Subject: Wafer prealigner for our handling cells

We build handling cells for semiconductor test rooms and need a wafer prealigner with a vacuum chuck to stand beside the robot. We expect to order 200 a year and can pay about 6,500 euros each.

The robot puts down silicon wafers of 150, 200 or 300 mm to SEMI M1, up to 128 g, as much as 8 mm off centre. It always collects them from the same taught point. By then the centre must be within 0.05 mm and the notch within 0.1 degrees of the angle we command. All this may take 8 s, with no refitting between sizes. The robot's hand needs 15 mm of free height under the wafer.

Touch the wafer only on its back, within 50 mm of its centre, and keep dirt from the drives off it. If the tool cuts the power, the wafer must stay held while vacuum lasts. A program error must never drive anything into a wafer.

The room is clean and dry, 15 to 35 °C. Our shelf has four M4 threads on 268.6 x 143.6 mm, and the screws must go in from above. We supply 24 V DC at up to 6 A on a 3W3 D-sub and RS-232 on a nine-pin D-sub, both male on your side, to IEC 60807-3. Vacuum is 41 kPa below ambient, on 1/4 inch tube with a 3/8-24 nut. Put all three connections on one long side. Without our plugs, the unit may fill 310 x 180 mm and stand 185 mm tall. One technician lifts it in, so keep it under 6 kg.

We know you as a small precision machine shop. There is no budget for moulds or dies, and your two fitters will have to build every unit at the bench.

The designer's answer:

**What the handover asks for**

The wafer arrives up to 8 mm off centre and must leave at a fixed point. So the unit has to measure the rim over a full turn, move the wafer relative to the chuck, and turn it to its angle.

The heaviest load on the spin axis is the 300 mm wafer. Its inertia is 0.128 x 0.15² / 2 = 0.00144 kg m². Reaching 60 rpm in 0.23 s takes 0.00144 x 27.3 = 0.039 N m. The other loads are small, so clearances and dirt decide more than strength does.

**Centring with one cross slide**

The obvious layout is a chuck on an x-y stage. It needs a second cross slide with 16 mm of stroke, another motor and screw, and more rails, which the price doesn't favour. Instead, the chuck turns the measured offset onto x, shifts by it and lowers the wafer onto three fixed pins. It then returns to the middle and grips the wafer at its centre. Setting down and picking up again costs about half a second of travel.

The shift travels 10 mm either way, against the 8 needed. Two pins stand 41 mm from the chuck's middle position and the third stands at 34, where it clears the shifted 40 mm chuck by 1 mm. The pin tips are at 144 mm and the lowered chuck at 142. A 20 mm lift raises the wafer to 162, which leaves 18 mm over the pins for the robot's hand.

**One light line for three rims**

The rims lie at radii of 75, 100 and 150 mm. Three fixed sensors would be simple, but a sensor that straddles the rim needs a column outside it. Ours stands 24 mm behind the middle of the light line, so a fixed column for the 150 mm size would pierce a 300 mm wafer. One head therefore travels 111 mm on its own slide.

Red LEDs and a cylinder lens above the wafer throw a line 30 mm long. A rod lens array below images the shadow onto a line sensor of 2048 pixels over 28.7 mm, or 0.014 mm a pixel. The rim wanders by 8 mm either way, within the sensor's 14.

The wafer is scanned at a lift of 4.5 mm. It then clears the pins by 2.5 mm and the head's underside, at 150, by 2.7.

**Keeping the head off a raised wafer**

A 300 mm wafer under the head would touch it at a lift of 7.2 mm. A throat tall enough for the full lift would avoid that, but it would lengthen the light path and raise the head. I keep the throat low and put the protection in hardware. Gates on the main board, outside the program, let the lift pass 5.2 mm only when head and shift are both at home. Where both home sensors first answer, the head's nose is 171 mm from the chuck's axis and clears a wafer 8 mm off centre by 13.

**Turning without rubbing**

The chuck turns in two 688 bearings, preloaded by a wave washer. Vacuum enters through a bronze sleeve with a 0.03 mm gap round the spindle. A lip seal would leak less, but it rubs and sheds.

The small servomotor gives 0.015 N m, and 0.024 at its peak, which is too little to drive the chuck directly. A 16:60 belt raises the first figure to 0.015 x 3.75 x 0.95 = 0.053 N m and costs less than a larger hollow-shaft motor. Belt errors would spoil the notch angle, so the position encoder sits on the spindle itself: 20,000 counts, or 0.018 degrees each.

The chuck and pins are of static-dissipative PEEK. The valve is normally open to vacuum and vents the chuck only under current, so a power cut leaves a gripped wafer held.

**Three slides, one drive**

Shift, lift and head share one drive: the same motor as the spin axis, a coupling, a matched pair of angular contact bearings and a 6 mm lead screw. All but the nut holders and the head's longer screw and nut are the same in three places, which helps the price.

With a 1 mm lead and 27% efficiency, the push is 0.015 x 2π x 0.27 / 0.001 = 25 N. The lift stage with a wafer weighs about 5 N by estimate. At that efficiency the screw can't be driven backwards, so the lift needs no brake.

The head gets a 2 mm lead and runs at 100 mm/s. For a 150 mm wafer it travels 109 mm each way. All moves then add up to about 5 s. With a 1 mm lead they would take about 7, leaving about a second for ramps and valve.

**One deck for both slides**

A 6 mm aluminium deck carries the head's rail on top and the two shift rails underneath, so both slides refer to one plate. The lift hangs below and the spindle comes up through a window, which keeps the unit low.

The deck could hang between the side panels, but removing a panel would then disturb the slides. It stands on four posts instead, and once the end covers are off, either panel comes off without the other. The belt can be tensioned with the rear panel off.

Base, deck and panels are of 6061-T6. The base weighs about 0.67 kg. In steel it would weigh 1.3 kg more and take the estimated 5.0 kg past the limit.

**Covers and air**

The end covers are bevelled 12 mm at the corners. That leaves 0.46 mm between the cover and a 7 mm M4 screw head, so the shelf screws go in from above.

The drives lie below the top cover. A fan at the end away from the chuck draws air in through the vents and top slots and blows it out below wafer height. The head's slot would open under the wafer, so a steel band 14 mm wide closes it from beneath and winds itself onto a spool. The chuck's disc covers most of its own slot.

**Made without moulds or dies**

At 200 a year, the structural parts are milled and the round ones turned. On the upright and the lift plate, the rail or carriage seat and the dowel holes that set the spindle's direction are cut in one set-up. The covers are 0.8 mm steel, laser-cut; the end covers are also bent, which asks for plain bends and relief notches. Base, panels and covers are nickel-plated because nickel conducts and earths the frame through its joints. The head is nickel-plated too. Inner aluminium parts are anodised.

Motors, rails, lead screws, bearings, belt, encoder, valve, fan and optics are bought.

**Bench order for two fitters**

The screw drives, spindle, lift stage and the head's saddle are built as separate groups and joined to the deck. Their leads are tied there while everything is open. The main board goes on the base, the deck goes onto its posts, and the leads are plugged in from the sides. The front panel is connected before it is closed, then the rear panel follows. Head, top cover and end covers come next, and pins and chuck last.

**Check against the brief**

The model doesn't yet have three changes that are called for below: suction at the pins, gates that watch the line sensor's outer end and brake head, shift and spin, and a second lift sensor that keeps a moving wafer off the pins.

- Wafer sizes: met. The light line reaches all three rims without refitting, with the head at -67, -17 and 8 mm in its travel of -101 to 10.
- 8 mm off centre: met, with 10 mm of shift and 14 mm of sensor on either side.
- Centre within 0.05 mm and notch within 0.1 degrees: to be tested. Pixels of 0.014 mm and counts of 0.018 degrees are fine enough, but play in the slides, slip at set-down and the code wheel's eccentricity have still to be added up.
- 8 s: to be tested. Moves take about 5 s before ramps and valve time.
- Hand space of 15 mm: met, 18 mm.
- Contact within 50 mm of centre: met. The pins reach 42.5 mm on the centred wafer, the chuck 28 at first grip.
- Dirt: to be tested. The fan's flow is only estimated and its exhaust is unfiltered. If particles from the drives are counted at the wafer, the fan must get a filter.
- Held without power: missed in part. The valve keeps the grip while the chuck carries the wafer, but during the short set-down the wafer only rests on the pins. Before release the pins must get suction of their own, unless the buyer agrees that the wafer may lie there by its weight alone if power fails at that moment. Chuck and pins would share one supply, and whichever is bare leaks: whether the other still holds must be tried. The grip is about 42 N if all the area inside the outer groove is evacuated, which is to be tested.
- No collision by program error: missed in part. The gates protect a raised wafer. With the lift low, only the program stops the head before its throat wall meets the rim. Before release the gates must also watch the line sensor's outer end, without the program's help, and brake head, shift and spin when it goes dark. That leaves 24 - 14 = 10 mm to the throat wall; whether all three stop within it is to be tested, and may cost some speed. Nor does anything but the program keep a turning or shifting wafer from being lowered onto the pins. With a second lift sensor, the gates must let the lift pass the pins' height only while spin and shift stand still.
- Shelf, plugs and vacuum fitting: met. The base has 4.5 mm holes on 268.6 x 143.6 mm. The male nine-pin and 3W3 D-subs and the 3/8-24 inlet are all on the front, a long side.
- Supply: met by calculation. Four motors at 1.3 A take 5.2 A and the rest about 0.3, so the pulses reach 5.5 A of the 6 allowed.
- 15 to 35 °C: to be tested. Over these 20 K the chuck moves 88 x 0.000023 x 20 = 0.04 mm from the base's middle, most of the 0.05 allowed. How much of that shelf and robot share, and whether the shift must correct it, has to be worked out first.
- Size: met, 277 x 162 x 165 mm over screw heads and inlet, against 310 x 180 x 185.
- Mass under 6 kg: estimated at 5.0 kg, to be weighed.
- Price: not costed. The single cross slide, common drive, belt and sheet covers serve it. Parts and hours must be set against the 6,500 euros before we quote.
- Two fitters at the bench: not shown. 200 a year is about four a week, so the first unit's assembly must be timed.

One more tight place: the head's saddle passes the lift motor with only 1 mm to spare, so the motor's lead must be tied above it.

design.py (build123d, millimetres) builds the pieces and their assembly, and ends with product, the parts list, where each made piece names the folder of its shop programs. Its other words: bodies: what moves as one, the first standing still; joins: how the copies of a body hold; joints: a tree, each at 0 in the pose drawn; after: joints that move first; stops: copies that meet at the end of a range; couples: gears, screws, belts and cables; springs: their two ends; cables: drawn only; order: each copy with the way it comes from, and how far; show: about six seconds of the product at work; stands: false if it is held, hung or bolted down; mounted: what a wall, door or bench holds; along: threaded on before the wire is fixed; carries: the load of its use; yearly: how many are made in a year; spec: the ratings, loads, sizes and flows of such a product; drives: what moves each axis; tools: tool points with their payload; unit: two parts of one bought reducer or screw; harnesses: wires and cables with their ends, holds and runs, cut to length. Part 1 of 4:

FILE: design.py
"""Wafer prealigner: a vacuum chuck that spins, lifts and shifts, three rest pins, and an edge sensor that travels to the wafer's rim."""

import math

from build123d import *


UP, DOWN, RIGHT, LEFT, REAR, FRONT = (0, 0, 1), (0, 0, -1), (1, 0, 0), (-1, 0, 0), (0, 1, 0), (0, -1, 0)
ON, UNDER = (Align.CENTER, Align.CENTER, Align.MIN), (Align.CENTER, Align.CENTER, Align.MAX)
SIDES = (-1, 1)

# Screws, by thread
PITCH = {2: 0.4, 2.5: 0.45, 3: 0.5, 4: 0.7, 5: 0.8, 8: 1}  # M8 is fine
CLEAR = {2: 2.2, 2.5: 2.7, 3: 3.4, 4: 4.5}
COUNTERBORE = {2.5: 5, 3: 6}
CAP_HEAD = {2: 3.8, 2.5: 4.5, 3: 5.5}
CAP_KEY = {2: 1.5, 2.5: 2, 3: 2.5}
SUNK_KEY = {2: 1.3, 4: 2.5}
SET_KEY = {2: 0.9, 3: 1.5}
SUNK_HEAD = 2.24  # ISO 10642, times the thread
BUTTON_D, BUTTON_H, BUTTON_KEY = 5.7, 1.65, 2
MILL_R, POCKET_R, FINE_R = 3.5, 2, 1.6  # inside corners of milled windows, pockets and seats
DOWEL_D, DOWEL_L, DOWEL_HOLE = 3, 10, 6
PRESS = 0.02  # dowel holes are reamed so much under size
DOWEL_PLAY = 0.02  # and so much over size in a piece that slips onto two dowels
FLUSH = 3.2  # the counterbore that hides an M3 head
SEAT_LEAD_IN, REAM_STOCK, REAM_RUN_OUT = 0.3, 0.2, 1.5

# Housing
LENGTH, DEPTH, HEIGHT, BEVEL = 275, 150, 138, 12
SHEET, BEND_R = 0.8, 0.8
WALL_TOP = HEIGHT - SHEET
BASE_T, BASE_CORNER = 6.5, 1
FOOT_HOLE, FOOT_INSET = 4.5, 3.2
PANEL_T, PANEL_FACE = 6, 226
PANEL_L = 248  # runs on behind the end covers
PANEL_IN = DEPTH / 2 - PANEL_T
SEAM = 0.2
PANEL_SCREW_X = (-101, 0, 101)
DECK_MID, DECK_T = 96, 6
RELIEF_R = 2.5
DECK_POST_D, DECK_POST_SPAN, DECK_POST_THREAD = 6, (241, 131), 10  # the deck stands on four posts, so that either panel comes off
DECK_Z, DECK_TOP = DECK_MID - DECK_T / 2, DECK_MID + DECK_T / 2
PANEL_SCREW_Z, PANEL_SINK = (BASE_T / 2, DECK_MID), 2.5
END_SCREW_X, END_SCREW_Z = 119.5, (18, 125)
END_REACH = (LENGTH - PANEL_FACE) / 2 - SEAM
END_FOLD_W, END_GAP = 124.5, 0.25  # an end cover's top is folded in between its sides
END_RELIEF = 2.2  # a notch at each end of that fold
COVER_CORNER, COVER_GAP, SLOT_R = 0.5, 1, 2
BRACKET_X, BRACKET_T, BRACKET_LEG, BRACKET_ARM = (-PANEL_FACE / 2, -45), 8, 10, 8  # they carry the top cover beside the head's slot
BRACKET_Y, BRACKET_TIP, BRACKET_SINK = PANEL_IN - SEAM - BRACKET_LEG / 2, 15, 13
VENT_W, VENT_PITCH, VENTS, LONG_VENTS = 3.2, 6.35, 17, 10
VENT_FOOT, VENT_TOPS = 11.7, (88, 62.7)
LAMP_Y, LAMP_Z, LAMP_WINDOW = (30, 55), 72, 8
FAN_Y, FAN_Z, GUARD_HOLE, GUARD_PITCH = -35, 68, 3.4, 4.2  # it blows 8 m3/h out through 660 mm2 of open guard, below the wafer and at the far end, and draws 0.4 m/s or more in through every slot
FAN_S, FAN_T, FAN_PITCH, FAN_BORE, FAN_HUB, FAN_BLADES = 50, 10, 40, 47.2, 25, 7

# Plugs and vacuum inlet
COM_X, POWER_X, PLUG_Z, INLET_Z = 31.5, 76, 43.5, 70
COM_POSTS, POWER_POSTS = 24.99, 33.32  # IEC 60807-3, shells E and A
PLUGS = ((COM_X, COM_POSTS), (POWER_X, POWER_POSTS))
SHELL_LESS, SHELL_H, SHELL_DEEP, SHELL_WALL = 8.07, 8.36, 5.9, 0.4  # IEC 60807-3: the male shell's inside is this much shorter than the posts' spacing
PLUG_EAR, PLUG_FLANGE_H, PLUG_FLANGE_T, PLUG_NUT = 2.9, 12.5, 0.8, 4
CUTOUT_LESS, CUTOUT_H, CUTOUT_R, POST_HOLE = 4.3, 11.4, 2.5, 3.1
PLUG_WEB, PLUG_ROOM = 1.5, 3
POST_THREAD, POST_PITCH, POST_AF, POST_H, POST_STUD, POST_SOCKET = 2.85, 0.635, 4.75, 4.8, 6.3, 4  # 4-40 UNC
INLET_AF, INLET_HEX, INLET_NOSE, INLET_L, INLET_BORE, INLET_TURN = 11, 3.5, 9.5, 10, 6.4, 18  # for 1/4 inch tube
INLET_NOSE_PITCH, INLET_NOSE_L = 25.4 / 24, 5  # 3/8-24 UNF
INLET_THREAD, INLET_STUD = 8, 7  # M8 x 1

# Axes
CHUCK_X = 88
SHIFT_TRAVEL, LIFT_TRAVEL, HEAD_TRAVEL = (-10, 10), (0, 20), (-101, 10)
SHIFT_HOME, HEAD_HOME = SHIFT_TRAVEL[1], HEAD_TRAVEL[0]  # furthest apart: where both sensors first answer, the head's nose is 8.5 clear of a wafer that lies 12.5 off centre
WAFER_D, SCAN_LIFT = 300, 4.5  # at this lift the wafer lies in the rod lenses' focus, clear of pins and head
LOW_LIFT = 5.2  # up to here a vane darkens the lift's home sensor; the main board's interlock lets it rise further only with head and shift both at home
STOP_PIN_D, STOP_PIN_L, STOP_SEAT, STOP_D, STOP_BORE, STOP_L, STOP_SLOT, STOP_SUNK = 4, 24, 6, 8, 3.6, 4, 9, 1
SENSOR_W, SENSOR_T, SENSOR_SLOT, SENSOR_BACK, SENSOR_HOLES = 13.4, 6, 6, 11, 8

# Miniature profile rails: width, height, hole pitch, counterbore depth; carriage top, gap, width, length, holes along and across, thread depth
RAIL_9 = dict(w=9, h=6.5, pitch=20, sink=3.5, top=10, gap=2, wide=20, long=28.9, along=10, across=15, deep=3)
RAIL_12 = dict(w=12, h=8, pitch=25, sink=4.5, top=13, gap=3, wide=27, long=34.7, along=15, across=20, deep=3.5)
RAIL_DOWEL_L, RAIL_DOWEL_PROUD, RAIL_DOWEL_AT = 6, 1.5, ((-45, 45), (-15, 6), (-50, 50), (-45, 45))  # each rail is set against two dowels

# Servomotor, the same on all four axes
MOTOR_D, MOTOR_L, ENCODER_L, MOTOR_PILOT, MOTOR_PCD = 22, 34, 9, 10, 17
SHAFT_D, SHAFT_L, SHAFT_FLAT, MOTOR_THREAD = 3, 17, 1.2, 3.8

# Screw drive, the same on all three slides: z runs from the bearing face along the screw, and the foot lies toward -y
BLOCK_W, BLOCK_L, BLOCK_BORE, BLOCK_SHOULDER, BLOCK_WINDOW, BLOCK_WINDOW_Z = 28, 36, 15, 2, (12, 18), -22
BLOCK_SCREW_X, BLOCK_SCREW_Z = 10, (-6, -22)
FLANGE_T, FLANGE_SCREWS = 3, 21
THRUST_BEARING = (4, 13, 5, 6.9)  # 724, angular contact: bore, outside, width, inner ring
THRUST_DEEP = 2 * THRUST_BEARING[2]  # a matched pair, back to back: ring bears on ring, so its 20 N of preload don't grow with the lock nut's 0.6 N m, and last to 56 N of thrust
THRUST_PROUD = 0.3  # the outer rings stand out of the block by more than their widths stray, so the cap clamps them; its screws take 0.2 N m
BEARING_CAP_T, BEARING_CAP_SCREWS, RING_CLEAR = 2, 20, 10.5
CAP_L, CAP_R = 27, 2
SCREW_D, SHORT_SCREW, LONG_SCREW, SHORT_LEAD, LONG_LEAD = 6, 40, 130, 1, 2
SCREW_THREAD_END, SCREW_TAIL, LOCK_NUT_H = 13, 20.5, 3.2
COUPLING_D, COUPLING_L, COUPLING_SCREWS = 12, 16, 11
COUPLING_Z = -THRUST_DEEP - LOCK_NUT_H - COUPLING_L / 2  # set against the lock nut, which then can't back off
NUT_D, NUT_L, NUT_FLANGE, NUT_SCREWS = 10, 14, (22, 12, 3), 16
HOLDER_T, SCREW_HOLE, NUT_HOLE = 6, SCREW_D + 1, NUT_D + 0.5
HOLDER_NOSE, HOLDER_HALF, HOLDER_EAR = 12, 8, 4  # from the lead screw to a holder's end and to its side; beyond its last screw

# Shift stage
SHIFT_RAIL_X, SHIFT_RAIL_Y, SHIFT_RAIL_L, SHIFT_CARRIAGE_X = 59, 57.5, 115, (30, 88)
SHIFT_X, SHIFT_W, SHIFT_T, SHIFT_LEDGE, SHIFT_CORNER = (-6, 118), 136, 8, 3.5, 2
SHIFT_BEVEL = 18  # two corners clear the deck's posts
SHIFT_SHOULDER = SHIFT_RAIL_Y - RAIL_9["wide"] / 2
SHIFT_SHOULDERS, SCREW_WAY, SCREW_WAY_DEEP = (0.5 - SHIFT_SHOULDER, SHIFT_SHOULDER), SCREW_D + 2, 3.2
SHIFT_Z = DECK_Z - RAIL_9["top"] - SHIFT_LEDGE
SHIFT_WINDOW = ((5, -34), (110, -34), (110, 32), (39, 32), (39, 40.5), (5, 40.5))
SHIFT_DRIVE_X, SHIFT_SCREW_Z, SHIFT_HOLDER_Y = -39, DECK_Z - BLOCK_W / 2, 17
SHIFT_STOP = (76, 42)

# Lift
UPRIGHT_X, UPRIGHT_Y, UPRIGHT_T, UPRIGHT_FOOT = (8, 88), 40, 7, 18
UPRIGHT_MID, UPRIGHT_SCREW_X, UPRIGHT_DOWEL_X = UPRIGHT_Y + UPRIGHT_T / 2, (22, 46, 68), (27, 62)
LIFT_RAIL_X, LIFT_RAIL_Z, LIFT_RAIL_L, LIFT_CARRIAGE_Z = 56, 48, 60, 38
LIFT_DRIVE_X, LIFT_DRIVE_Z, LIFT_SCREW_Y = 22, 50, UPRIGHT_Y - BLOCK_W / 2
LIFT_PLATE_T, LIFT_PLATE_X, LIFT_PLATE_FOOT, LIFT_PLATE_SHOULDER, CARRIAGE_SINK = 6, 38, 22, 68, 3
LIFT_PLATE_Y = UPRIGHT_Y - RAIL_12["top"] - LIFT_PLATE_T
LIFT_HOLDER_X, LIFT_HOLDER_GAP = (52, 60), 0.4
LIFT_STOP, SENSOR_LEAD_Z, KEY_WAY = (78, 37), 25, 8
VANE_X, VANE_W, VANE_TIP, LIFT_SENSOR_Z, SENSOR_STEP_X = 78, 3, 35, LIFT_PLATE_FOOT - HOLDER_T + LOW_LIFT + SENSOR_T / 2, 67  # the vane is a finger of the nut holder
LIFT_PLATE_STEP, LIFT_PLATE_THREAD = 40, 7
LEDGE_X, LEDGE_H, LEDGE_TOP = LIFT_RAIL_X - RAIL_12["wide"] / 2, 2, 52  # the lift plate's ledge bears on the carriage's ground side, and squares the spindle to the rail

# Spindle at its lowest
HOUSING_W, HOUSING_FRONT, HOUSING_Z, HOUSING_FLOOR, HOUSING_THROAT = 28, 15, 76, 2, 13.5
SPINDLE_BEARING = (8, 16, 5, 10.6)  # 688: bore, outside, width, inner ring
SLEEVE_BORE, SEAL_GAP = 10, 0.03  # a gap seal: nothing rubs, and its two lands let 3 l/min by, which costs 3 of the 41 kPa
SPINDLE_D, SEAL_D, SEAL_L = SPINDLE_BEARING[0], SLEEVE_BORE - 2 * SEAL_GAP, 22
WAVE_H, WAVE_FREE = 0.9, 1.88  # the wave washer, fitted and free: it preloads both bearings with 20 N
LOWER_BEARING_Z = HOUSING_Z + HOUSING_FLOOR
SEAL_Z = LOWER_BEARING_Z + SPINDLE_BEARING[2]
PORT_Z, UPPER_BEARING_Z = SEAL_Z + SEAL_L / 2, SEAL_Z + SEAL_L
HOUSING_TOP = UPPER_BEARING_Z + SPINDLE_BEARING[2] + WAVE_H
HOUSING_SCREW_X, HOUSING_SCREW_Z, SPINDLE_CAP_SCREWS, PORT_RECESS = 9, (81, 99), 20, (16.6, 5.4)
HOUSING_DOWEL_D, HOUSING_DOWEL_Z, HOUSING_BEVEL, SPINDLE_CAP_HOLE = 4, 90, 1.5, 9
SPINDLE_FOOT, SPINDLE_TOP, SPINDLE_BORE, PULLEY_SEAT, PULLEY_FLAT, CHUCK_THREAD = 42.5, 135, 3.3, 6, 2.5, 8
SPINDLE_NUT_D, SPINDLE_NUT_H, SPINDLE_NUT_PITCH, SPINDLE_THREAD_TOP = 13, 4.5, 0.75, LOWER_BEARING_Z + 0.8
NUT_COLLAR, NUT_LOCK_D, NUT_LOCK_L, NUT_LOCK_Z, SPANNER_HOLE = (10.5, 0.5), 2, 2.5, 2.8, (1.6, 1.2)  # key and spanner reach the nut below the housing
SPINDLE_SUMP, CROSS_HOLE, PULLEY_FLAT_L, GRIND_RELIEF = 1.5, 2, 5, (7.6, 1)
NOSE_D, NOSE_L, NOSE_TAPER, NOSE_FLAT, NOSE_PLAY = 7, 6.5, 1.2, 3, 0.03  # the flat on the spindle's nose drives the chuck
NOSE_SOCKET_D, NOSE_SOCKET = 7.8, 6  # deeper than the chuck's screw engages: off its flat, the chuck can't be screwed on
SLIP, TIGHT = 0.01, 0.004  # the seats of chuck and pulley are ground g6, the upper bearing's journal k5
JOURNAL_TOP = UPPER_BEARING_Z + SPINDLE_BEARING[2] + 1
CHAMFER, LEAD_IN = 0.5, (0.3, 0.8)  # the lead-in for O-rings, across and along
SLEEVE_D, SPINDLE_CHANNEL, SLEEVE_CHANNEL = SPINDLE_BEARING[1] - SLIP, 8.5, 14  # the bearings' own bore centres the sleeve
BREATHER_AT, BREATHER_D, BREATHER_RECESS = 8.5, 4, 4.4  # each land ends so far from the port, in a room that is open to both sides: the seal draws its air there, and not through the bearings
CORD, GROOVE_W, STATIC_DEEP = 1, 1.4, 0.8
STATIC_SEAL_AT, CHANNEL_W, CHUCK_SEAL_Z = 4, 3, 125
CHUCK_D, CHUCK_T, CHUCK_TOP, CHUCK_HUB, CHUCK_FOOT, CHUCK_BEVEL, CHUCK_EDGE = 40, 3, 142, 14, 119, 1, 0.3
CHUCK_WELL, CHUCK_RINGS, CHUCK_GROOVE, CHUCK_GROOVE_DEEP, CHUCK_SCREW_L = 12, (11, 18), 1.5, 0.5, 12  # 42 N of grip pass 0.07 N m at a friction of 0.12; the controller's ramps ask 0.04
PIN_CIRCLE, PIN_ANGLES, PIN_D, PIN_HOLE, PIN_TOP, PIN_TIP_R, POST_HEX = 41, (60, 300), 6, 6.6, 144, 1.5, 8
MIDDLE_PIN_X = 54  # two pins stand on posts, the third on the band holder
STUD_D, POST_STUD_L, PIN_STUD_L, STUD_RELIEF = 4, 6.5, 10, (3, 1.5)  # the relief's diameter and width
PIN_SOCKET = PIN_STUD_L + 1.5

# Spin drive: round-tooth belt of 2 mm pitch
BELT_PITCH, BELT_W, BELT_TEETH, BELT_Z, BELT_BACK, BELT_LAND = 2, 6, 79, 61, 0.376, 0.254
BELT_TOOTH = ((0.216, 0.706), (0.481, 0.471), (0.68, 0))  # the round teeth and grooves have straight flanks here
WHEEL_TEETH, WHEEL_FACE, WHEEL_HUB, WHEEL_L, WHEEL_Z = 60, 9, 18, 16, 57
SPINDLE_STEP = WHEEL_Z + WHEEL_L
PINION_TEETH, PINION_FACE, PINION_HUB, PINION_L = 16, 7, 13, 15
BELT_CENTRES = 38.42  # where the belt is taut
SPIN_MOTOR_X, SPIN_MOTOR_Z = CHUCK_X - BELT_CENTRES, 53
PINION_Z, SET_SCREW_DOWN, SET_SCREW_L = BELT_Z - PINION_FACE / 2 - 1, 3.5, 5
ARM_X, ARM_FOOT, ARM_TOP, ARM_SCREW_X, ARM_SCREW_Z, BELT_TAKE_UP = (38, 71), 5, 67, (43, 66), 62, 1.5
ARM_FRONT = 20

# The chuck's encoder sits on the spindle's foot, beyond the belt: 20,000 counts of 0.018 degrees, and an index
ENCODER_D, ENCODER_H, ENCODER_WALL, ENCODER_FLANGE, ENCODER_HOLES, ENCODER_KEY_Z = 26, 12, 1.2, (28, 2), 22, 7
CODE_DISC, CODE_HUB, CODE_GAP, CODE_SCREW_L = (22, 0.6), (12, 6.5), 1.5, 3
ENCODER_Z, ENCODER_PLATE_T, ENCODER_PILOT = 52, 4, (13, 1.5)  # its pilot sits in a reamed bore of its plate, which is dowelled to the same face as the spindle housing
ENCODER_FOOT_SCREW_Z, ENCODER_DOWEL_Z, ENCODER_DOWEL_L, ENCODER_DOWEL_PROUD = 44, 49.5, 8, 3

# Sensor head
HEAD_X, HEAD_TOP, HEAD_EDGE = (-36, 24), 158, 1.5
HEAD_CAP_X, HEAD_CAP_H, HEAD_CAP_R = (-34, 22), 7, 1.5
HEAD_W, HEAD_CAP_W, HEAD_CAP_ROOM, HEAD_FOOT, HEAD_THROAT = 26, 24, (53, 13, 5), 139, 150
LIGHT_X, LIGHT_L = 5, 30  # the light line
COLUMN_X, COLUMN_L, COLUMN_T, COLUMN_SCREWS, HEAD_SLOT_W = -25, 12, 8, 6, 10
COLUMN_LET, COLUMN_GROOVE = 1, COLUMN_T + 0.05  # grooves in saddle and head keep the light over the line sensor
THROAT_X = COLUMN_X + COLUMN_L / 2
WIRE_WAY, PLUG_WAY, PLUG_WAY_Y = 2.5, 5.5, -5.2  # the light's lead lies in an open channel of the column, and its plug passes the head
HEAD_SINK, HEAD_CAP_SCREWS = 4, [(x, s * 9) for x in (-28, 16) for s in SIDES]
LENS, LENS_Z, LIGHT_SLIT = (31, 6, 3), HEAD_THROAT + 1, 3.5
GLASS_END, GLASS_SIDE = 3, 0.2  # a seat is so much longer and wider than its glass
LIGHT_BOARD_X, LIGHT_BOARD_W, LIGHT_SCREWS = (-19, 19.5), 12, [(-16, s * 3.5) for s in SIDES]

# Head slide and line sensor
HEAD_RAIL_X, HEAD_RAIL_L, HEAD_CARRIAGE_X = -49, 150, -4
HEAD_DRIVE_X, HEAD_SCREW_Y, HEAD_SCREW_Z = -1, -45, DECK_TOP + BLOCK_W / 2
SADDLE_Z, SADDLE_T, SADDLE_W, SADDLE_BACK, SADDLE_EAR = DECK_TOP + RAIL_12["top"], 6, 28, -34, (-22, 29)
SADDLE_TOP = SADDLE_Z + SADDLE_T
WING_X, WING_Y, WING_SCREW_Y = (SADDLE_BACK + HOLDER_T, -1), -30, (-17.5, -26.5)
HEAD_STOP, HEAD_HOLDER_H, HEAD_HOLDER_CUT = (-6, -22), 14, (9, 4)
BOARD_T, SPACER_L = 1.6, 3
SENSOR_BOARD_Z = SADDLE_TOP + SPACER_L
HOOD_L, HOOD_W, HOOD_Z, HOOD_TOP, HOOD_ROOM = 46, 26, SENSOR_BOARD_Z + BOARD_T, 136.4, (43, 14, 7)
HOOD_BACK, HOOD_NOSE = LIGHT_X - HOOD_L / 2, LIGHT_X + HOOD_L / 2
HOOD_SINK, HOOD_SCREWS = 3.4, [(x, s * 9.6) for x in (HEAD_CARRIAGE_X, 22) for s in SIDES]
SENSOR_TAIL_SCREW = (-28, 25)
SENSOR_BOARD = ((HOOD_BACK, -26), (HOOD_NOSE, -26), (HOOD_NOSE, 13), (-13, 13), (-13, 56), (SADDLE_BACK, 56), (SADDLE_BACK, 5), (HOOD_BACK, 5))
ROD_LENS, ROD_LENS_Z, FILTER, HOOD_SLIT = (34, 4, 8), 131.6, (38, 10, 1), (32, 2.5)

# Under the wafer a steel band shuts the head's slot: the hood draws it off a spool, clear of the cover, and it winds itself up again
BAND_W, BAND_T, BAND_SCREW_X, BAND_END = 14, 0.04, 25.7, 3
SPOOL_X, SPOOL_D, SPOOL_BORE, SPOOL_L, COIL_D = 44.5, 11, 3.1, 14.6, 11.4
SPOOL_Z = HOOD_TOP - COIL_D / 2
BAND_HOLDER_X, BAND_HOLDER_W, SPOOL_ROOM = (40, 60), 24, (50.8, 15)  # the room's back wall and width
BAND_HOLDER_SCREWS = [(55, s * 7.5) for s in SIDES]

# The head's flat cable rolls between two clamps, one on the deck and one under the sensor board
FLAT_CABLE, FLAT_CABLE_Y, FLAT_CABLE_DROP = (9, 0.15), 43, -96
CLAMP_X, CLAMP, CLAMP_SCREWS = (-64, -18), (6, 24, 4), 18
CLAMP_WAY, CLAMP_GAP, CUSHION_WALL = 12, 1.8, 1  # each squeezes a silicone sleeve on the cable by a sixth

# Deck openings
DECK_WINDOW = ((61, -36), (104.5, -36), (104.5, -22), (115, -22), (115, 29), (61, 29))
DECK_MOTOR_WINDOW = (48, 25)
DECK_CABLE_WAYS = ((FLAT_CABLE_DROP, 33, 10, 38), (-30, 56, 24, 14), (-28, -61.5, 18, 8))  # x, y, length, width

# Cable tie mounts
TIE_MOUNT, TIE_PLATE, TIE_SCREW = (6, 4.5), 1.5, 7  # width and height; under the screw's head; from the tie to the screw
DECK_TIES, UPRIGHT_TIE_X, ARM_TIE = ((-4, 56), (45, -63.5), (2, -63.5), (-116, 19), (72, 56)), 42, (42, -16.5)
MOTOR_TIE_Z, MOTOR_TIE_R, MOTOR_TIE_TURN = SADDLE_TOP + 2.5, MOTOR_D / 2 + 1.7, 40  # the tie round the lift motor lies above the saddle, which passes the motor at 1
BOARD_TIES = {(113, 8): REAR, (-14, 30): FRONT, (-22, -23): LEFT}  # the screw, and the way to it from the tie: power, lift home and spin motor leads

# Vacuum manifold
MANIFOLD_X, MANIFOLD_Y, MANIFOLD = -53, -56, (18, 20, 43)
MANIFOLD_Z = DECK_Z - MANIFOLD[2]
MANIFOLD_SCREWS, GALLERY_X, GALLERY_D, BLEED_D, SWITCH_Z, SWITCH_L, ELBOW_TURNS = 12, -4, 2.5, 2, 60, 18, (-70, -20)
VALVE, VALVE_PORTS, VALVE_PORT_D, VALVE_SCREWS = (15, 15, 42), 3.8, 1.6, 9.7  # ISO 15218
HOSE_D, ELBOW_H, ELBOW_REACH, FITTING_H, PORT_L, PORT_SPARE = 4, 12, 18.5, 16.7, 4, 1.5
VENT_FILTER, FILTER_STUD = (6, 9), 3  # the air that frees the wafer comes through it

# Boards
BOARD_Z = BASE_T + SPACER_L
BOARD_TOP = BOARD_Z + BOARD_T
MAIN_BOARD = ((-124, -62), (52, -62), (52, -50), (78, -50), (78, -62), (134, -62), (134, 62), (-124, 62))
MAIN_WINDOW = ((-4, -17), (80, -17), (80, 38), (-4, 38))  # the lift reaches down into it
MAIN_SCREWS = (*[(x, s * 57) for x in (-119, -70, -15, 40) for s in SIDES], (-104, -14), (-104, 12), (-45, 0), (113, -57))
EARTH_AT, WASHER, LOCK_WASHER = (58, -59), (3.2, 7, 0.5), (3.6, 6.2, 0.8)
POWER_STANDOFFS, STANDOFF_L, STANDOFF_STUD = ((106, 34), (106, 57), (128, 39)), 50, 10
MAIN_HOLES = (*MAIN_SCREWS, *BOARD_TIES, *POWER_STANDOFFS)
POWER_BOARD = ((101, 29), (116, 29), (116, 23), (134, 23), (134, 62), (101, 62))
POWER_BOARD_Z = BOARD_TOP + STANDOFF_L
BRIDGE_X, BRIDGE_Y, REGULATOR_Y, TAB_HOLE_Z, TAB_T = 122, (-48, -27, -2.5, 18.5), 51.5, 14.5, 1.5
PACKAGE_T, LEG_PITCH, BRIDGE_STAGGER, REGULATOR_STAGGER = 4.5, 1.7, 5.08, 3.7  # TO-220: every other leg is bent forward
SINK_W, SINK_DEEP, SINK_H = 13, 9, 19
LAMP_X, LAMP_STAND = 128, 5
SPADE_X, SPADE_Y, SPADE_W, SPADE_L = 120, (43, 56), (6.3, 4.8), 8  # plus and minus differ in width

# Upright sockets on the main board: kind, x, y
SOCKETS = {
    "shift motor": ("JST PH 6", -102, -36), "lift motor": ("JST PH 6", -32, 56), "head motor": ("JST PH 6", -30, -57), "spin motor": ("JST PH 6", -44, -23),
    "shift home": ("JST PH 3", -46, 56), "lift home": ("JST PH 3", -14, 12), "head home": ("JST PH 3", -116, 0), "vacuum switch": ("JST PH 3", -57, -8),
    "valve": ("JST PH 2", -92, -56), "fan": ("JST PH 2", -117, -40), "serial": ("JST PH 3", 33, -48), "supply": ("JST VH 3", 106, 45.5), "line sensor": ("FFC 8", FLAT_CABLE_DROP, FLAT_CABLE_Y),
    "chuck encoder": ("JST PH 5", -44, -32),
}
J = {name: f"J{k}" for k, name in enumerate(SOCKETS, 1)}
AXES = ("SHIFT", "LIFT", "HEAD", "SPIN")
FLAT_CABLE_NETS = ("+5V", "LIGHT_ON", "GND", "CLOCK", "GND", "START", "GND", "VIDEO")
FLAT_SOCKET_X, LIGHT_SOCKET = -30, (-11.5, -21)  # on the sensor board


def spot(x, y, z, way=UP):
    """A place on a face, its z pointing out of the metal."""
    return Location(Plane((x, y, z), x_dir=REAR if way[0] else RIGHT, z_dir=way))


def both(size, middle=0):
    return middle - size / 2, middle + size / 2


def square(along, across, x=0, y=0):
    return [(x + i * along / 2, y + j * across / 2) for i in SIDES for j in SIDES]


def circle(radius, angles, x=0, y=0):
    return [(x + radius * math.cos(math.radians(a)), y + radius * math.sin(math.radians(a))) for a in angles]


def rail_holes(rail, length, middle=0):
    count = int((length - 10) // rail["pitch"]) + 1
    return [middle + (k - (count - 1) / 2) * rail["pitch"] for k in range(count)]


def pitch_radius(teeth):
    return teeth * BELT_PITCH / (2 * math.pi)


PIN_POSTS = circle(PIN_CIRCLE, PIN_ANGLES, CHUCK_X)
PINS = [*PIN_POSTS, (MIDDLE_PIN_X, 0)]
DECK_POSTS = square(*DECK_POST_SPAN)
COLUMN_SCREW_X = both(COLUMN_SCREWS, COLUMN_X)
ENCODER_SCREWS = [(u, u) for u in both(ENCODER_HOLES)]
ENCODER_FOOT_X = both(2 * HOUSING_SCREW_X, CHUCK_X)
TOP_SCREWS = [(x, s * (DEPTH - PANEL_T) / 2) for s in SIDES for x in PANEL_SCREW_X]
MOTOR_SCREWS = circle(MOTOR_PCD / 2, (90, 210, 330))
SHIFT_CARRIAGES = [(x, s * SHIFT_RAIL_Y) for s in SIDES for x in SHIFT_CARRIAGE_X]
SHIFT_CARRIAGE_SCREWS = [p for x, y in SHIFT_CARRIAGES for p in square(RAIL_9["along"], RAIL_9["across"], x, y)]
SHIFT_RAIL_SCREWS = [(x, s * SHIFT_RAIL_Y) for s in SIDES for x in rail_holes(RAIL_9, SHIFT_RAIL_L, SHIFT_RAIL_X)]
LIFT_CARRIAGE_SCREWS = square(RAIL_12["across"], RAIL_12["along"], LIFT_RAIL_X, LIFT_CARRIAGE_Z)
LIFT_RAIL_SCREWS = rail_holes(RAIL_12, LIFT_RAIL_L, LIFT_RAIL_Z)
HEAD_CARRIAGE_SCREWS = square(RAIL_12["along"], RAIL_12["across"], HEAD_CARRIAGE_X)
HEAD_RAIL_SCREWS = rail_holes(RAIL_12, HEAD_RAIL_L, HEAD_RAIL_X)
HOUSING_SCREWS = [(s * HOUSING_SCREW_X, z) for s in SIDES for z in HOUSING_SCREW_Z]
SEAL_RECESSES = ((PORT_Z + BREATHER_AT, BREATHER_RECESS), (PORT_Z, PORT_RECESS[1]))
BLOCK_SCREWS = [(s * BLOCK_SCREW_X, z) for s in SIDES for z in BLOCK_SCREW_Z]
SENSOR_SCREWS = [(-SENSOR_BACK, s * SENSOR_HOLES / 2) for s in SIDES]
DECK_CLAMP_SCREWS, HEAD_CLAMP_SCREWS = ([(x, y) for y in both(CLAMP_SCREWS, FLAT_CABLE_Y)] for x in CLAMP_X)

# Places that repeat, in the order shift, lift, head (and spin)
DRIVES = [
    Location(Plane((SHIFT_DRIVE_X, 0, SHIFT_SCREW_Z), FRONT, RIGHT)),
    Location(Plane((LIFT_DRIVE_X, LIFT_SCREW_Y, LIFT_DRIVE_Z), RIGHT, DOWN)),
    Location(Plane((HEAD_DRIVE_X, HEAD_SCREW_Y, HEAD_SCREW_Z), FRONT, LEFT)),
]
MOTORS = [drive * Pos(0, 0, -BLOCK_L - FLANGE_T) for drive in DRIVES] + [Location(Plane((SPIN_MOTOR_X, 0, SPIN_MOTOR_Z), FRONT, UP))]
NUTS = [
    spot(SHIFT_X[0] - HOLDER_T, 0, SHIFT_SCREW_Z, LEFT),
    spot(LIFT_DRIVE_X, LIFT_SCREW_Y, LIFT_PLATE_FOOT - HOLDER_T - NUT_FLANGE[2]),
    spot(WING_X[0], HEAD_SCREW_Y, HEAD_SCREW_Z, RIGHT),
]
NUT_SEATS = [NUTS[0] * Pos(0, 0, NUT_FLANGE[2]), NUTS[1] * spot(0, 0, 0, DOWN), NUTS[2] * Pos(0, 0, NUT_FLANGE[2])]
STOPS = [
    spot(*SHIFT_STOP, SHIFT_Z + SHIFT_T - STOP_SEAT),
    spot(LIFT_STOP[0], LIFT_PLATE_Y, LIFT_STOP[1], REAR),
    spot(*HEAD_STOP, SADDLE_TOP, DOWN),
]
RAILS = [spot(SHIFT_RAIL_X, SHIFT_RAIL_Y, DECK_Z, DOWN), Location(Plane((LIFT_RAIL_X, UPRIGHT_Y, LIFT_RAIL_Z), UP, FRONT)), spot(HEAD_RAIL_X, 0, DECK_TOP),
         Location(Plane((SHIFT_RAIL_X, -SHIFT_RAIL_Y, DECK_Z), LEFT, DOWN))]  # the last is the shift's second rail
RAIL_DOWELS = [[rail * Pos(x, (size["w"] + DOWEL_D) / 2, RAIL_DOWEL_PROUD - RAIL_DOWEL_L) for x in along]
               for rail, size, along in zip(RAILS, (RAIL_9, RAIL_12, RAIL_12, RAIL_9), RAIL_DOWEL_AT)]
SLEEVES = [spot(*SHIFT_STOP, DECK_Z + STOP_SUNK), spot(LIFT_STOP[0], UPRIGHT_Y + STOP_SUNK, LIFT_STOP[1], REAR), spot(*HEAD_STOP, DECK_Z + STOP_SUNK)]
SENSORS = [
    Location(Plane((SHIFT_STOP[0] + SHIFT_HOME, SHIFT_STOP[1], DECK_TOP), LEFT, UP)),
    Location(Plane((VANE_X, UPRIGHT_MID - SENSOR_BACK, LIFT_SENSOR_Z), FRONT, DOWN)),
    spot(HEAD_STOP[0] + HEAD_HOME, HEAD_STOP[1], DECK_TOP),
]
ELBOWS = [
    Location(Plane((COM_X, INLET_STUD - DEPTH / 2, INLET_Z), LEFT, REAR)) * Rot(0, 0, ELBOW_TURNS[0]),
    Location(Plane((MANIFOLD_X + GALLERY_X, MANIFOLD_Y, MANIFOLD_Z), RIGHT, DOWN)) * Rot(0, 0, ELBOW_TURNS[1]),
    Location(Plane((CHUCK_X, -HOUSING_FRONT, PORT_Z), DOWN, FRONT)),
]
BRACKETS = [Pos(x, s * BRACKET_Y, DECK_TOP) * Rot(0, 0, -90 * s) for s in SIDES for x in BRACKET_X]
TIES = [
    *[spot(x, y, DECK_TOP) for x, y in DECK_TIES],
    spot(UPRIGHT_TIE_X, UPRIGHT_Y + UPRIGHT_T, SENSOR_LEAD_Z, REAR),
    spot(*ARM_TIE, SPIN_MOTOR_Z, DOWN),
    *[Location(Plane((x, y, BOARD_TOP), way, UP)) * Pos(-TIE_SCREW, 0, 0) for (x, y), way in BOARD_TIES.items()],
]
CLAMPS = [spot(CLAMP_X[0], FLAT_CABLE_Y, DECK_TOP), spot(CLAMP_X[1], FLAT_CABLE_Y, SENSOR_BOARD_Z, DOWN)]
FITTING = spot(MANIFOLD_X + MANIFOLD[0] / 2, MANIFOLD_Y, INLET_Z, RIGHT)
VALVE_PAD = spot(MANIFOLD_X - MANIFOLD[0] / 2, MANIFOLD_Y, INLET_Z, LEFT)
SWITCH, VENT = (spot(MANIFOLD_X + GALLERY_X, MANIFOLD_Y + MANIFOLD[1] / 2, z, REAR) for z in (SWITCH_Z, INLET_Z + VALVE_PORTS))
ENCODER, SPOOL = spot(CHUCK_X, 0, ENCODER_Z, DOWN), spot(SPOOL_X, 0, SPOOL_Z, REAR)
FAN = spot(SHEET - LENGTH / 2, FAN_Y, FAN_Z, RIGHT)
COM, POWER = (spot(x, PLUG_WEB - DEPTH / 2, PLUG_Z, FRONT) for x, _ in PLUGS)


# Features that repeat; each cuts or adds at the current places of the current part


def block(x, y, z, mode=Mode.ADD):
    with Locations((sum(x) / 2, sum(y) / 2, sum(z) / 2)):
        Box(abs(x[1] - x[0]), abs(y[1] - y[0]), abs(z[1] - z[0]), mode=mode)


def round_bar(d, z0, z1, mode=Mode.ADD):
    with Locations((0, 0, (z0 + z1) / 2)):
        Cylinder(d / 2, abs(z1 - z0), mode=mode)


def bore(d, depth):
    Cylinder(d / 2, depth, align=UNDER, mode=Mode.SUBTRACT)


def drilled(d, depth):
    bore(d, depth)
    with Locations((0, 0, -depth)):
        Cone(0, d / 2, 0.3 * d, align=UNDER, mode=Mode.SUBTRACT)


def tapped(d, depth):
    bore(d, depth)
    drilled(d - PITCH[d], depth + 3 * PITCH[d])


def reamed(d, depth, under=0):
    bore(d - under, depth)
    drilled(d - REAM_STOCK, depth + REAM_RUN_OUT)


def seat_bore(d, depth):
    """With a lead-in of 30 degrees for bearings and seals."""
    bore(d, depth)
    Cone(d / 2, d / 2 + SEAT_LEAD_IN, SEAT_LEAD_IN / math.tan(math.radians(30)), align=UNDER, mode=Mode.SUBTRACT)


def counterbored(d, sink, through):
    bore(CLEAR[d], through)
    bore(COUNTERBORE[d], sink)


def countersunk(d, through):
    bore(CLEAR[d], through)
    Cone(0, SUNK_HEAD * d / 2, SUNK_HEAD * d / 2, align=UNDER, mode=Mode.SUBTRACT)


def turned(*points):
    """A half section (radius, z), to revolve about z."""
    with BuildSketch(Plane.XZ) as section:
        Polygon(*points, align=None)
    return section.sketch


def hexagon(across_flats, z=0):
    with BuildSketch(Plane.XY.offset(z)) as section:
        RegularPolygon(across_flats / 2, 6, major_radius=False)
    return section.sketch


def corners(sketch, *points):
    """The sketch's vertices at these points."""
    return [v for v in sketch.vertices() if any(math.dist((v.X, v.Y), p) < 0.01 for p in points)]


# Frame and covers


def panel_threads(z):
    with Locations(*[spot(x, s * PANEL_IN, z, (0, s, 0)) for x in PANEL_SCREW_X for s in SIDES]):
        tapped(2.5, 7.5)


def make_base():
    with BuildPart() as base:
        with BuildSketch():
            RectangleRounded(LENGTH, DEPTH, BASE_CORNER)
            with Locations(*[(0, s * DEPTH / 2) for s in SIDES]):  # the panels are let in
                Rectangle(PANEL_FACE + 2 * SEAM, 2 * PANEL_T, mode=Mode.SUBTRACT)
            with Locations(*square(PANEL_FACE + 2 * (SEAM - RELIEF_R), 2 * PANEL_IN)):  # corner reliefs
                Circle(RELIEF_R, mode=Mode.SUBTRACT)
            with Locations(*square(LENGTH - 2 * FOOT_INSET, DEPTH - 2 * FOOT_INSET)):  # for the host's M4 screws
                Circle(FOOT_HOLE / 2, mode=Mode.SUBTRACT)
        extrude(amount=BASE_T)
        panel_threads(BASE_T / 2)
        with Locations(*[(x, y, BASE_T) for x, y in (*MAIN_HOLES, EARTH_AT)]):
            bore(3, BASE_T)
        with Locations(*[spot(x, y, 0, DOWN) for x, y in DECK_POSTS]):
            counterbored(3, FLUSH, BASE_T)
    return base.part


def panel_blank():
    """The outer face lies on y = 0 and looks toward -y."""
    with BuildPart() as panel:
        with BuildSketch(Plane.XZ):
            Rectangle(PANEL_L, WALL_TOP, align=(Align.CENTER, Align.MIN))
            with Locations(*[(s * PANEL_L / 2, 0) for s in SIDES]):
                Rectangle(PANEL_L - PANEL_FACE, 2 * BASE_T, mode=Mode.SUBTRACT)
            with Locations(*[(s * (PANEL_FACE / 2 + RELIEF_R), BASE_T) for s in SIDES]):  # corner reliefs
                Circle(RELIEF_R, mode=Mode.SUBTRACT)
        extrude(amount=-PANEL_T)
        for s in SIDES:  # rebates for the end covers
            block((s * PANEL_FACE / 2, s * PANEL_L / 2), (0, SHEET), (0, WALL_TOP), Mode.SUBTRACT)
        with Locations(*[spot(x, 0, z, FRONT) for x in PANEL_SCREW_X for z in PANEL_SCREW_Z]):
            counterbored(2.5, PANEL_SINK, PANEL_T)
        with Locations(*[spot(s * END_SCREW_X, 0, z, FRONT) for s in SIDES for z in END_SCREW_Z]):
            bore(3, PANEL_T)
        with Locations(*[(x, PANEL_T / 2, WALL_TOP) for x in PANEL_SCREW_X]):
            tapped(3, 6.5)
    return panel.part


def make_front_panel():
    with BuildPart() as panel:
        add(panel_blank())
        with BuildSketch(Plane.XZ.offset(-PLUG_WEB)):  # pockets for the plugs' flanges
            for x, posts in PLUGS:
                with Locations((x, PLUG_Z)):
                    RectangleRounded(posts + 2 * PLUG_EAR + PLUG_ROOM, PLUG_FLANGE_H + PLUG_ROOM, MILL_R)
        extrude(amount=-PANEL_T, mode=Mode.SUBTRACT)
        with BuildSketch(Plane.XZ):  # IEC 60807-3 cut-outs, rear mounting
            for x, posts in PLUGS:
                with Locations((x, PLUG_Z)):
                    RectangleRounded(posts - CUTOUT_LESS, CUTOUT_H, CUTOUT_R)
                    SlotCenterToCenter(posts, POST_HOLE)
        extrude(amount=-PANEL_T, mode=Mode.SUBTRACT)
        with Locations(spot(COM_X, 0, INLET_Z, FRONT)):
            bore(INLET_THREAD, PANEL_T)
    return panel.part


def make_rear_panel():
    with BuildPart() as panel:
        add(panel_blank())
    return panel.part


def end_cover_blank():
    """The outer face lies on x = 0 and looks toward +x."""
    reach, y, lean = END_REACH, DEPTH / 2, SHEET * math.tan(math.radians(22.5))
    outer = [(-reach, -y), (-BEVEL, -y), (0, BEVEL - y), (0, y - BEVEL), (-BEVEL, y), (-reach, y)]
    half = [(-reach, y - SHEET), (-BEVEL - lean, y - SHEET), (-SHEET, y - BEVEL - lean)]
    inner = half + [(u, -v) for u, v in half[::-1]]
    fold, side = BEND_R + SHEET, y - SHEET - END_GAP
    slant = y - BEVEL - (SHEET + END_GAP) * math.sqrt(2)
    top = [(-fold, END_FOLD_W / 2), (-fold - SHEET, END_FOLD_W / 2), (-fold - SHEET, slant + fold + SHEET), (slant - side, side), (-reach, side)]
    with BuildPart() as cover:
        with BuildSketch(Plane.XY.offset(BASE_T + SEAM)) as plan:
            Polygon(*outer, *inner, align=None)
            fillet(corners(plan, *outer[1:5]), fold)
            fillet(corners(plan, *inner[1:5]), BEND_R)
        extrude(amount=HEIGHT - BASE_T - SEAM)
        block((-fold, 0), both(END_FOLD_W), (HEIGHT - fold, HEIGHT), Mode.SUBTRACT)
        with BuildSketch(Plane.YZ):  # bend reliefs
            with Locations(*[(s * (END_FOLD_W + SHEET) / 2, HEIGHT) for s in SIDES]):
                SlotOverall(2 * END_RELIEF, SHEET, rotation=90)
        extrude(amount=-2 * fold, mode=Mode.SUBTRACT)
        with BuildSketch(Plane.XZ):  # the fold
            with Locations((-fold, HEIGHT - fold)):
                Circle(fold)
                Circle(BEND_R, mode=Mode.SUBTRACT)
                Rectangle(2 * fold, 2 * fold, align=Align.MIN, mode=Mode.INTERSECT)
        extrude(amount=END_FOLD_W / 2, both=True)
        with BuildSketch(Plane.XY.offset(WALL_TOP)):  # the top, flush with the top cover
            Polygon(*top, *[(u, -v) for u, v in top[::-1]], align=None)
        extrude(amount=SHEET)
        with Locations(*[spot(END_SCREW_X - LENGTH / 2, s * y, z, (0, s, 0)) for s in SIDES for z in END_SCREW_Z]):
            bore(CLEAR[3], SHEET)
    return cover.part


def make_vent_cover():
    with BuildPart() as cover:
        add(end_cover_blank())
        with BuildSketch(Plane.YZ):
            for k in range(VENTS):
                top = VENT_TOPS[k >= LONG_VENTS]
                with Locations(((k - (VENTS - 1) / 2) * VENT_PITCH, (VENT_FOOT + top) / 2)):
                    SlotOverall(top - VENT_FOOT, VENT_W, rotation=90)
            with Locations(*[(y, LAMP_Z) for y in LAMP_Y]):
                SlotOverall(LAMP_WINDOW, VENT_W)
        extrude(amount=-SHEET, mode=Mode.SUBTRACT)
    return cover.part


def guard_holes():
    grid = [((i + j / 2) * GUARD_PITCH, j * GUARD_PITCH * math.sin(math.radians(60))) for i in range(-6, 7) for j in range(-6, 7)]
    return [p for p in grid if math.hypot(*p) <= FAN_BORE / 2]


def head_slot(mode=Mode.ADD):  # for the head's column and lens
    left, right = COLUMN_X - COLUMN_L / 2 + HEAD_TRAVEL[0], HOOD_NOSE + HEAD_TRAVEL[1]
    with Locations(((left + right) / 2, 0)):
        RectangleRounded(right - left + 2 * COVER_GAP, HEAD_SLOT_W, SLOT_R, mode=mode)


def make_fan_cover():
    with BuildPart() as cover:
        add(end_cover_blank())
        with BuildSketch(Plane.YZ):  # fan guard
            with Locations((-FAN_Y, FAN_Z)):
                with Locations(*guard_holes()):
                    Circle(GUARD_HOLE / 2)
                with Locations(*square(FAN_PITCH, FAN_PITCH)):
                    Circle(CLEAR[3] / 2)
        extrude(amount=-SHEET, mode=Mode.SUBTRACT)
        with BuildSketch(Plane((-LENGTH / 2, 0, WALL_TOP), LEFT, UP)):
            head_slot()
        extrude(amount=SHEET, mode=Mode.SUBTRACT)
    return cover.part


def make_top_cover():
    """It lies between the end covers. Its slot is open at one end, so that it comes off with the head in place, once chuck and wafer pins are out."""
    with BuildPart() as cover:
        with BuildSketch():
            RectangleRounded(PANEL_FACE, DEPTH, COVER_CORNER)
            with Locations(*TOP_SCREWS):
                Circle(CLEAR[3] / 2, mode=Mode.SUBTRACT)
            head_slot(Mode.SUBTRACT)
            with Locations((CHUCK_X, 0)):  # for the chuck's hub: the chuck roofs it
                SlotCenterToCenter(SHIFT_TRAVEL[1] - SHIFT_TRAVEL[0], CHUCK_HUB + 2 * COVER_GAP, mode=Mode.SUBTRACT)
            with Locations(*PINS):
                Circle(PIN_HOLE / 2, mode=Mode.SUBTRACT)
        extrude(amount=SHEET)
    return cover.part


def make_cover_bracket():
    """The origin lies under its screw. The arm reaches along x, over the sensor board."""
    leg, tip, top = BRACKET_LEG / 2, BRACKET_Y - BRACKET_TIP, WALL_TOP - DECK_TOP
    with BuildPart() as bracket:
        with BuildSketch(Plane.XZ) as side:
            Polygon((-leg, 0), (leg, 0), (leg, top - BRACKET_ARM), (tip, top - BRACKET_ARM), (tip, top), (-leg, top), align=None)
            fillet(corners(side, (leg, top - BRACKET_ARM)), 2 * MILL_R)
        extrude(amount=BRACKET_T / 2, both=True)
        with Locations((0, 0, top)):
            counterbored(3, BRACKET_SINK, top)
    return bracket.part


def stop_slot(travel, rotation=0):
    """Its ends stop the rubber sleeve."""
    SlotOverall(travel[1] - travel[0] + STOP_D, STOP_SLOT, rotation=rotation, mode=Mode.SUBTRACT)


def block_feet(drive):
    return [(drive * Pos(x, -BLOCK_W / 2, z)).position for x, z in BLOCK_SCREWS]


def sensor_feet(sensor):
    return [(sensor * Pos(x, y, 0)).position for x, y in SENSOR_SCREWS]

def make_deck():
    with BuildPart() as deck:
        with BuildSketch() as plan:
            Rectangle(PANEL_L, 2 * PANEL_IN)
            Polygon(*DECK_WINDOW, align=None, mode=Mode.SUBTRACT)
            fillet(corners(plan, *DECK_WINDOW), MILL_R)
            for x, y, length, width in ((LIFT_DRIVE_X, LIFT_SCREW_Y, *DECK_MOTOR_WINDOW), *DECK_CABLE_WAYS):
                with Locations((x, y)):
                    RectangleRounded(length, width, MILL_R, mode=Mode.SUBTRACT)
            for (x, y), travel in ((SHIFT_STOP, SHIFT_TRAVEL), (HEAD_STOP, HEAD_TRAVEL)):
                with Locations((x + sum(travel) / 2, y)):
                    stop_slot(travel)
        extrude(amount=DECK_T)
        panel_threads(DECK_T / 2)
        with Locations((0, 0, DECK_T)):
            with Locations(*SHIFT_RAIL_SCREWS, *[(x, 0) for x in HEAD_RAIL_SCREWS], *[(p.X, p.Y) for k in (0, 2) for p in block_feet(DRIVES[k])], *[(x + TIE_SCREW, y) for x, y in DECK_TIES],
                           *[(p.position.X, p.position.Y) for p in BRACKETS], *BAND_HOLDER_SCREWS):
                bore(3, DECK_T)
            with Locations(*[(p.X, p.Y) for k in (0, 2) for p in sensor_feet(SENSORS[k])], *DECK_CLAMP_SCREWS):
                bore(2.5, DECK_T)
            with Locations(*PIN_POSTS):
                bore(STUD_D, DECK_T)
            with Locations(*[(p.position.X, p.position.Y) for k in (0, 2, 3) for p in RAIL_DOWELS[k]]):
                bore(DOWEL_D - PRESS, DECK_T)
            with Locations(*[(MANIFOLD_X, y) for y in both(MANIFOLD_SCREWS, MANIFOLD_Y)], *DECK_POSTS):
                bore(CLEAR[3], DECK_T)
    return deck.part


def make_deck_post():
    tall = DECK_Z - BASE_T
    with BuildPart() as post:
        round_bar(DECK_POST_D, 0, tall)
        with Locations(spot(0, 0, 0, DOWN), spot(0, 0, tall)):
            tapped(3, DECK_POST_THREAD)
    return post.part


def stud(length):
    """Its thread ends in a relief."""
    neck, wide = STUD_RELIEF
    revolve(turned((0, -length), (neck / 2, -length), (STUD_D / 2, (STUD_D - neck) / 2 - length), (STUD_D / 2, -wide), (neck / 2, -wide), (neck / 2, 0), (0, 0)), Axis.Z)


def make_pin_post():
    tall = WALL_TOP - DECK_TOP
    with BuildPart() as post:
        extrude(hexagon(POST_HEX), amount=tall)
        stud(POST_STUD_L)
        with Locations((0, 0, tall)):
            tapped(STUD_D, PIN_SOCKET)
    return post.part


def make_wafer_pin():
    with BuildPart() as pin:
        round_bar(PIN_D, 0, PIN_TOP - WALL_TOP)
        fillet(pin.edges().group_by(Axis.Z)[-1], PIN_TIP_R)
        stud(PIN_STUD_L)
    return pin.part


# Screw drives


def make_drive_block():
    room = BLOCK_L - THRUST_DEEP - BLOCK_SHOULDER
    with BuildPart() as body:
        block(both(BLOCK_W), both(BLOCK_W), (-BLOCK_L, -THRUST_PROUD))
        bore(RING_CLEAR, BLOCK_L)
        with Locations((0, 0, -THRUST_PROUD)):
            seat_bore(THRUST_BEARING[1], THRUST_DEEP - THRUST_PROUD)
            with Locations(*[(0, y) for y in both(BEARING_CAP_SCREWS)]):
                tapped(2.5, 5)
        with Locations(spot(0, 0, -BLOCK_L, DOWN)):
            bore(BLOCK_BORE, room)
            with Locations(*square(FLANGE_SCREWS, FLANGE_SCREWS)):
                tapped(2.5, 6)
        with BuildSketch(Plane.XZ):  # window to the coupling's screws
            with Locations((0, BLOCK_WINDOW_Z)):
                RectangleRounded(*BLOCK_WINDOW, MILL_R)
        extrude(amount=-BLOCK_W / 2, mode=Mode.SUBTRACT)
        with Locations(*[spot(x, BLOCK_W / 2, z, REAR) for x, z in BLOCK_SCREWS]):
            counterbored(3, FLUSH, BLOCK_W)
    return body.part


def make_motor_flange():
    with BuildPart() as flange:
        Box(BLOCK_W, BLOCK_W, FLANGE_T, align=ON)
        with Locations((0, 0, FLANGE_T)):
            bore(MOTOR_PILOT, FLANGE_T)
            with Locations(*MOTOR_SCREWS):
                countersunk(2, FLANGE_T)
            with Locations(*square(FLANGE_SCREWS, FLANGE_SCREWS)):
                bore(CLEAR[2.5], FLANGE_T)
    return flange.part


def make_bearing_cap():
    with BuildPart() as cap:
        with BuildSketch():
            RectangleRounded(CAP_L, CAP_L, CAP_R)
            Circle(RING_CLEAR / 2, mode=Mode.SUBTRACT)
            with Locations(*[(0, y) for y in both(BEARING_CAP_SCREWS)]):
                Circle(CLEAR[2.5] / 2, mode=Mode.SUBTRACT)
        extrude(amount=BEARING_CAP_T)
    return cap.part


def make_stop_sleeve():
    with BuildPart() as sleeve:
        with BuildSketch():
            Circle(STOP_D / 2)
            Circle(STOP_BORE / 2, mode=Mode.SUBTRACT)
        extrude(amount=STOP_L)
    return sleeve.part


def nut_seat(passage):
    bore(passage, HOLDER_T)
    with Locations(*[(x, 0) for x in both(NUT_SCREWS)]):
        bore(2.5, HOLDER_T)


# Shift stage and lift


def shift_outline():
    half = [(SHIFT_X[1], SHIFT_W / 2 - SHIFT_BEVEL), (SHIFT_X[1] - SHIFT_BEVEL, SHIFT_W / 2), (SHIFT_X[0], SHIFT_W / 2)]
    with BuildSketch() as outline:
        Polygon(*half, *[(x, -y) for x, y in half[::-1]], align=None)
        fillet(outline.vertices(), SHIFT_CORNER)
    return outline.sketch


def make_shift_plate():
    with BuildPart() as plate:
        with BuildSketch() as plan:
            add(shift_outline())
            Polygon(*SHIFT_WINDOW, align=None, mode=Mode.SUBTRACT)
            fillet(corners(plan, *SHIFT_WINDOW), MILL_R)
        extrude(amount=SHIFT_T)
        for s, shoulder in zip(SIDES, SHIFT_SHOULDERS):  # carriage seats: the rear shoulder locates, the front one stands clear
            block(SHIFT_X, (shoulder, s * SHIFT_W / 2), (SHIFT_LEDGE, SHIFT_T), Mode.SUBTRACT)
        block((SHIFT_X[0], SHIFT_WINDOW[0][0]), both(SCREW_WAY), (0, SCREW_WAY_DEEP), Mode.SUBTRACT)  # the lead screw passes
        with Locations((0, 0, SHIFT_T)):
            with Locations(*SHIFT_CARRIAGE_SCREWS, *[(x, UPRIGHT_MID) for x in UPRIGHT_SCREW_X]):
                bore(CLEAR[3], SHIFT_T)
            with Locations(*[(x, UPRIGHT_MID) for x in UPRIGHT_DOWEL_X]):
                bore(DOWEL_D + DOWEL_PLAY, SHIFT_T)
            with Locations(SHIFT_STOP):
                bore(STOP_PIN_D - PRESS, SHIFT_T)
        with Locations(*[spot(SHIFT_X[0], s * SHIFT_HOLDER_Y, SHIFT_T / 2, LEFT) for s in SIDES]):
            tapped(3, 7)
    return plate.part


def make_shift_nut_holder():
    """The origin lies on the lead screw, in the face that meets the shift plate."""
    rise = SHIFT_Z - SHIFT_SCREW_Z
    with BuildPart() as holder:
        block((-HOLDER_T, 0), both(2 * (SHIFT_HOLDER_Y + HOLDER_EAR)), (-HOLDER_HALF, rise + SHIFT_T))
        with Locations(spot(-HOLDER_T, 0, 0, LEFT)):
            nut_seat(SCREW_HOLE)
        with Locations(*[spot(-HOLDER_T, s * SHIFT_HOLDER_Y, rise + SHIFT_T / 2, LEFT) for s in SIDES]):
            bore(CLEAR[3], HOLDER_T)
    return holder.part
